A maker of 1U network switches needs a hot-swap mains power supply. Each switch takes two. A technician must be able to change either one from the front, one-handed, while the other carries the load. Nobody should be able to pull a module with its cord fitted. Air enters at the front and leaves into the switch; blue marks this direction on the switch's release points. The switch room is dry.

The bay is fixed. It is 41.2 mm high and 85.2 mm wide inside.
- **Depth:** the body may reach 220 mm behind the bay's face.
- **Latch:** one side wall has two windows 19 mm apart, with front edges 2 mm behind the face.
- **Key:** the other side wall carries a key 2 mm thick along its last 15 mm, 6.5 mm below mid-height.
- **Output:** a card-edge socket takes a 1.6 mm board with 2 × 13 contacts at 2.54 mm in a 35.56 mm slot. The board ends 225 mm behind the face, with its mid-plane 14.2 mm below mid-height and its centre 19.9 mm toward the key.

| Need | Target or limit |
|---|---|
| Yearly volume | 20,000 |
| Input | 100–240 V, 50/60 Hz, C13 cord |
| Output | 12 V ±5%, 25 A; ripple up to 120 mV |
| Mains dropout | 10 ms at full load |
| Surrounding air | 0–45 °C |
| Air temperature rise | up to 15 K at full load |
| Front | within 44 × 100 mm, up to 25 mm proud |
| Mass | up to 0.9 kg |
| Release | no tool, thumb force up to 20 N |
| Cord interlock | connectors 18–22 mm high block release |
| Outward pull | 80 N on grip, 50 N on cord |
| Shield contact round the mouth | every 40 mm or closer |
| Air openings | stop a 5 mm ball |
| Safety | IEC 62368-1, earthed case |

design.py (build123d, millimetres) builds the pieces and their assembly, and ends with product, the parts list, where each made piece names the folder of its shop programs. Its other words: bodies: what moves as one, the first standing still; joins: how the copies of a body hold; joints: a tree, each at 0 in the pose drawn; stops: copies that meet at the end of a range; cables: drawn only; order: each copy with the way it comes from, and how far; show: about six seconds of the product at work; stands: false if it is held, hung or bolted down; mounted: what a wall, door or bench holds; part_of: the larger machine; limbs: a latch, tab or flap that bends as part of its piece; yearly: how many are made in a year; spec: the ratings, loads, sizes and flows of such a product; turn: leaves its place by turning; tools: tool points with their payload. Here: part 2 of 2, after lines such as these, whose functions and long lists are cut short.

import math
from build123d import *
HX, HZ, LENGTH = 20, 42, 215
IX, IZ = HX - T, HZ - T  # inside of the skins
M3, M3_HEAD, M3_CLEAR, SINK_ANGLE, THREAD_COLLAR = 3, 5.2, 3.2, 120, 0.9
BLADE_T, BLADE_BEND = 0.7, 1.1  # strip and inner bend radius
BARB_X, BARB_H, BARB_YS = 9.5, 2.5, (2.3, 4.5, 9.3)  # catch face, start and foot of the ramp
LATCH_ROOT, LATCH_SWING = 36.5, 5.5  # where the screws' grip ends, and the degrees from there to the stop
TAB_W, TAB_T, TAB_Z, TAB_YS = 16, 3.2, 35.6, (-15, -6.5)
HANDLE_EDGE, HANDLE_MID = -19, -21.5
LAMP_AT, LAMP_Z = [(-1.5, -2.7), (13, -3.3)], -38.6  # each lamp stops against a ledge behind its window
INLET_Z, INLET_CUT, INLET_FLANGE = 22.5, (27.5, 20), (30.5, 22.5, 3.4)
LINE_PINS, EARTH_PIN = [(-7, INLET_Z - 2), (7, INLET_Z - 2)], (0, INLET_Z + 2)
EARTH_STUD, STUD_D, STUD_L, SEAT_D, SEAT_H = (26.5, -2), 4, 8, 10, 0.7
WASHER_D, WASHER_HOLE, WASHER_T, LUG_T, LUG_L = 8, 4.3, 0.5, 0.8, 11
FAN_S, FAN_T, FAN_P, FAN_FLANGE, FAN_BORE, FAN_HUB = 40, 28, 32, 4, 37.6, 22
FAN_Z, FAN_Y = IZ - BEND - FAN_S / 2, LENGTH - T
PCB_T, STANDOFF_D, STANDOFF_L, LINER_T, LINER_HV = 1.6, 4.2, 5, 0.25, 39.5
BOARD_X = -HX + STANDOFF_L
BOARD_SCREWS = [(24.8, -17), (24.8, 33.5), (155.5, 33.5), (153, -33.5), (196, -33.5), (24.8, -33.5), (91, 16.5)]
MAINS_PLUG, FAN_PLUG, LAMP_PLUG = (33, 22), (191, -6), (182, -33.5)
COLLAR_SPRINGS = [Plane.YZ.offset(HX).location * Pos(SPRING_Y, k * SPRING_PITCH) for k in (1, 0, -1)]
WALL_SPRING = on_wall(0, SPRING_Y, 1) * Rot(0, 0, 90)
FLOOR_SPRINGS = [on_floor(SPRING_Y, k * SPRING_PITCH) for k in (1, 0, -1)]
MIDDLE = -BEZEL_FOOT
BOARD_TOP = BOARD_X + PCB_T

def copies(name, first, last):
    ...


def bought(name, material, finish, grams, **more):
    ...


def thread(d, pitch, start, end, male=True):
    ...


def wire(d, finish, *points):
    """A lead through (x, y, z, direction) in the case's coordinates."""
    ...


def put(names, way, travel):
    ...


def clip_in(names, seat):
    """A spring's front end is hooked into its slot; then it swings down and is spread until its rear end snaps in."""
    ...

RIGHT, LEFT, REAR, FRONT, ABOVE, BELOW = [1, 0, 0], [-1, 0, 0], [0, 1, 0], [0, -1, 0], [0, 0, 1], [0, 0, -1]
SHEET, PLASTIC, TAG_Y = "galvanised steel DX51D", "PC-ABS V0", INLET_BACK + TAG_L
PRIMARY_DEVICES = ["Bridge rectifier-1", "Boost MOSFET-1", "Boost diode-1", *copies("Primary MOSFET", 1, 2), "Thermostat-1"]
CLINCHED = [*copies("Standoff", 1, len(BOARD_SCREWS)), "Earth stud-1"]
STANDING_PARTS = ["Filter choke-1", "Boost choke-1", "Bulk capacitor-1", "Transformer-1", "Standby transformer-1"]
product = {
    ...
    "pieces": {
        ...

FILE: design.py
        "Boost diode": bought("silicon carbide diode TO-220F, 650 V 6 A, 2 W loss", "epoxy", "black plastic", 2),
        "Boost MOSFET": bought("MOSFET TO-220F, 600 V 20 A, 5.5 W loss", "epoxy", "black plastic", 2),
        "Primary MOSFET": bought("MOSFET TO-220F, 600 V 20 A, 1 W loss", "epoxy", "black plastic", 2),
        "Thermostat": bought("bimetal thermostat TO-220, isolated tab, opens at 100 C, 0.5 A", "pps", "black plastic", 1.5),

        "Rectifier MOSFET": bought("MOSFET TO-220F, 40 V 100 A, 2 W loss", "epoxy", "black plastic", 2),
        "Filter choke": bought("common-mode choke 2 x 6 mH, 4 A", "ferrite and copper", "copper", 18),
        "Boost choke": bought("ring-core choke 600 uH, 5 A, 7 A peak", "powder core and copper", "copper", 42),
        "Bulk capacitor": bought("electrolytic capacitor 220 uF 450 V, 30 x 25, 105 C", "aluminium", "dark brown plastic", 27),
        "Transformer": bought("resonant transformer PQ32, 32 : 2 + 2 turns, 360 uH with 60 uH in series, reinforced insulation", "ferrite and copper", "dark grey plastic", 75),
        "Standby transformer": bought("flyback transformer EE16, 100 : 14 bias : 15 turns, 2 mH, reinforced insulation", "ferrite and copper", "yellow plastic", 7),
        "Card header": bought("right-angle pin header 2.54, 15 pins in 17 ways", "brass and pbt", "black plastic", 1.5),
        "Earth lug": bought("crimp ring terminal M4, bare, 1.5 mm2", "copper, tinned", "tin", 0.6),
        "Toothed washer": bought("toothed lock washer M4, DIN 6798", "spring steel", "zinc steel", 0.13),
        "Earth stud": bought("self-clinching thin-sheet stud M4 x 8, for sheet from 0.51", "steel", "zinc steel", 0.8, threads=thread(STUD_D, 0.7, STUD_L, 1.5)),
        "Standoff": bought("self-clinching thin-sheet standoff M3 x 5, through thread, for sheet from 0.63", "steel", "zinc steel", 0.3, threads=thread(M3, 0.5, STANDOFF_L, 0, False)),
        "Case screw": bought("thin-sheet screw M3 x 4, countersunk 120 degrees, head 0.7 high, cross recess, with locking patch", "steel", "zinc steel", 0.25, threads=thread(M3, 0.5, -0.7, -4)),
        "Rivet": bought("blind rivet 2.4 x 4, countersunk, steel, grip 1 to 2", "steel", "zinc steel", 0.15, set=True),
        "Fan screw": bought("thread-forming fan screw 4 x 5, pan head, cross recess", "steel", "zinc steel", 1, threads=thread(4, -1.4, 0, -5)),  # through the whole of one flange
        "Handle screw": bought("thread-forming screw for plastics 2.9 x 12, pan head, hexalobular Torx T10", "steel", "zinc steel", 0.6, threads=thread(2.9, -1.1, 0, -12)),
        "Earth nut": {"bought": "ISO4032 M4"},
        "Board screw": {"bought": "ISO7045 M3x6 with locking patch"},
        "Sink screw": {"bought": "ISO7045 M3x6 with locking patch"},
        "Device screw": {"bought": "ISO7045 M3x8 with locking patch"},
    },
    "bodies": {"case": ["Base-1"], "rotor": ["Fan rotor-1"]},
    "joins": [
        *[[name, "Base-1", "press"] for name in CLINCHED],  # clinched: the sheet flows into a groove under the head
        *[[name, "Collar-1", "snap"] for name in copies("EMI spring", 1, 3)],
        *[[name, "Base-1", "snap"] for name in copies("EMI spring", 4, 7)],
        ["Thumb tab-1", "Latch blade-1", "overmould"], ["Inlet-1", "Collar-1", "snap"], ["Bezel-1", "Base-1", "snap"],
        ["OK lamp-1", "Bezel-1", "glue"], ["Fault lamp-1", "Bezel-1", "glue"],
        ["Floor liner-1", "Base-1", "glue"], ["Cover liner-1", "Cover-1", "glue"], ["Fan seal-1", "Fan frame-1", "glue"],
        *[[name, "Main board-1", "solder"] for name in (*PRIMARY_DEVICES, *copies("Rectifier MOSFET", 1, 2), *STANDING_PARTS, "Card header-1")],
        *[[name, "Main board-1", "glue"] for name in STANDING_PARTS[:4]],  # silicone steadies the heavy parts
        ["Card header-1", "Control board-1", "solder"],
    ],
    "joints": [{"name": "fan", "type": "hinge", "on": "case", "moves": "rotor", "at": [0, FAN_Y, MIDDLE + FAN_Z], "axis": FRONT}],
    "limbs": [{"name": "latch", "of": "Latch blade-1", "box": [[-HX, TAB_YS[0], INLET_Z], [HX, LATCH_ROOT, HZ + 2 * BARB_H]],
               "at": [0, LATCH_ROOT, MIDDLE + IZ - BLADE_T / 2], "axis": RIGHT, "range": [0, LATCH_SWING], "with": ["Thumb tab-1"]}],
    "stops": [{"joint": "latch", "at": LATCH_SWING, "between": ["latch", "Collar-1"]}],
    "cables": [  # the inlet's tags are sleeved; the mains, fan and lamp leads end in plugs on the board's headers
        *[wire(2, finish, (x, TAG_Y, z, REAR), (8, TAG_Y + 7, MAINS_PLUG[1] + dv, REAR), (BOARD_TOP + 9, MAINS_PLUG[0], MAINS_PLUG[1] + dv, LEFT))
          for (x, z), dv, finish in zip(LINE_PINS, (3.96, -3.96), ("brown plastic", "blue plastic"))],
        wire(2, "green and yellow plastic", (EARTH_PIN[0], TAG_Y, EARTH_PIN[1], REAR), (0, TAG_Y + 2.5, 16, BELOW), (0, 9, 3, BELOW),
             (-8, 6, EARTH_STUD[1], LEFT), (SEAT_H + WASHER_T + 1.65 - IX, EARTH_STUD[0] - LUG_L, EARTH_STUD[1], REAR)),
        *[wire(1, finish, (1.2 * k - 2, FAN_Y - 2, FAN_Z - FAN_S / 2, BELOW), (4 + 1.2 * k, FAN_Y - 10, FAN_PLUG[1], FRONT), (BOARD_TOP + 6, FAN_PLUG[0] + 2 * k - 3, FAN_PLUG[1], LEFT))
          for k, finish in enumerate(("black plastic", "red plastic", "yellow plastic", "blue plastic"))],
        # The lamps' leads pass the mains side in the corner under the board's edge; their insulation is reinforced, 0.5 thick
        *[wire(1.4, "red plastic" if k in (1, 2) else "black plastic", (LAMP_AT[k // 2][0], LAMP_AT[k // 2][1] + 10, LAMP_Z + (1.27, -1.27)[k % 2], REAR), (x, 28, z, REAR), (x, LAMP_PLUG[0] - 20, z, REAR),
               (-6, LAMP_PLUG[0] + 2 * k - 9, 1.8 - IZ, RIGHT), (BOARD_TOP + 6, LAMP_PLUG[0] + 2 * k - 3, LAMP_PLUG[1], LEFT))
          for k, (x, z) in enumerate((1.2 + a - IX, 1 + b - IZ) for a in (0, 1.5) for b in (1.5, 0))],
    ],
    "order": [
        {"put": ["Base-1"]},
        put(CLINCHED, LEFT, 12),
        clip_in(["EMI spring-4"], WALL_SPRING), clip_in(copies("EMI spring", 5, 7), FLOOR_SPRINGS[0]),
        {"group": "latch", "steps": [{"put": ["Latch blade-1"]}, put(["Thumb tab-1"], FRONT, 15)]},
        {"group": "bezel", "steps": [{"put": ["Bezel-1"]}, put(["OK lamp-1", "Fault lamp-1"], REAR, 15)]},
        # The front is built on the bench, where a driver reaches the handle's screws, and slides into the base as one
        {"group": "front", "steps": [{"put": ["Collar-1"]}, clip_in(copies("EMI spring", 1, 3), COLLAR_SPRINGS[0]),
                                     put(["Inlet-1", *copies("Inlet line pin", 1, 2), "Inlet earth pin-1"], FRONT, 30), put(["@latch"], ABOVE, 15),
                                     put(["@bezel"], FRONT, 35), put(["Handle-1"], FRONT, 20), put(copies("Handle screw", 1, 2), REAR, 60)]},
        put(["@front"], FRONT, 50), put(copies("Case screw", 1, 2), ABOVE, 10),
        put(["Rivet-1"], ABOVE, 10), put(["Rivet-2"], BELOW, 10), put(copies("Rivet", 3, 5), LEFT, 10),
        put(["Toothed washer-1"], RIGHT, 45), {"put": ["Earth lug-1"], "path": [[10, 0, 0], [0, 10, 0], [35, 0, 0]]}, put(["Toothed washer-2"], RIGHT, 45), put(["Earth nut-1"], RIGHT, 45),
        {"put": ["Floor liner-1"], "path": [[10, 0, 0], [0, 25, 0], [40, 0, 0]]},
        # The devices lie on thermal paste
        {"group": "primary", "steps": [{"put": ["Primary heat sink-1"]}, put(PRIMARY_DEVICES, ABOVE, 15), put(copies("Device screw", 1, 6), ABOVE, 15)]},
        {"group": "secondary", "steps": [{"put": ["Secondary heat sink-1"]}, put(copies("Rectifier MOSFET", 1, 2), BELOW, 15), put(copies("Device screw", 7, 8), BELOW, 15)]},
        {"group": "card", "steps": [{"put": ["Control board-1"]}, put(["Card header-1"], BELOW, 15)]},
        {"group": "board", "steps": [{"put": ["Main board-1"]}, put(["@primary"], RIGHT, 35), put(["@secondary"], RIGHT, 35), put(copies("Sink screw", 1, 4), LEFT, 10),
                                     put(STANDING_PARTS, RIGHT, 35), put(["@card"], RIGHT, 35)]},
        # The board goes in tongue first, and its front swings down onto the standoffs
        {"put": ["@board"], "turn": {"at": [BOARD_X, FAN_Y, MIDDLE], "axis": ABOVE, "angle": 15}, "path": [[3.5, -12, 0], [45, 0, 0]]},
        put(copies("Board screw", 1, len(BOARD_SCREWS)), RIGHT, 45),
        {"group": "cooler", "steps": [{"put": ["Fan frame-1", "Fan rotor-1"]}, put(["Fan seal-1"], BELOW, 10)]},
        put(["@cooler"], LEFT, 50), put(copies("Fan screw", 1, 4), REAR, 10),
        {"group": "lid", "steps": [{"put": ["Cover-1"]}, put(["Cover liner-1"], LEFT, 40)]},
        put(["@lid"], RIGHT, 45), put(["Case screw-3", "Case screw-5"], ABOVE, 10), put(["Case screw-4", "Case screw-6"], BELOW, 10), put(["Case screw-7"], REAR, 10),
    ],
    "show": [{"light": True, "seconds": 0.5}, {"move": {"fan": 2160}, "seconds": 3, "steady": True}, {"light": False, "seconds": 0.5},
             {"move": {"latch": LATCH_SWING}, "seconds": 1}, {"move": {"latch": 0}, "seconds": 1}],
    "spec": {"volts": 230, "watts": 300, "grams": 740,  # it takes 100 to 240 V
             "mates": [["Inlet-1", "C14"], ["Fan frame-1", "fan 40"]],
             "swap": {"pull": FRONT, "grip": "Handle-1", "release": "latch", "tools": False},
             "air": {"in": FRONT, "watts": 40, "rise": 15, "inlet": 45},  # the loss at 100 V
             "loads": [{"on": "Handle-1", "newtons": 80, "way": FRONT, "at": [0, HANDLE_MID, MIDDLE]},
                       {"on": "Inlet-1", "newtons": 50, "way": FRONT, "at": [0, 0, MIDDLE + INLET_Z]}, {"joint": "latch", "newtons": 50}]},
}
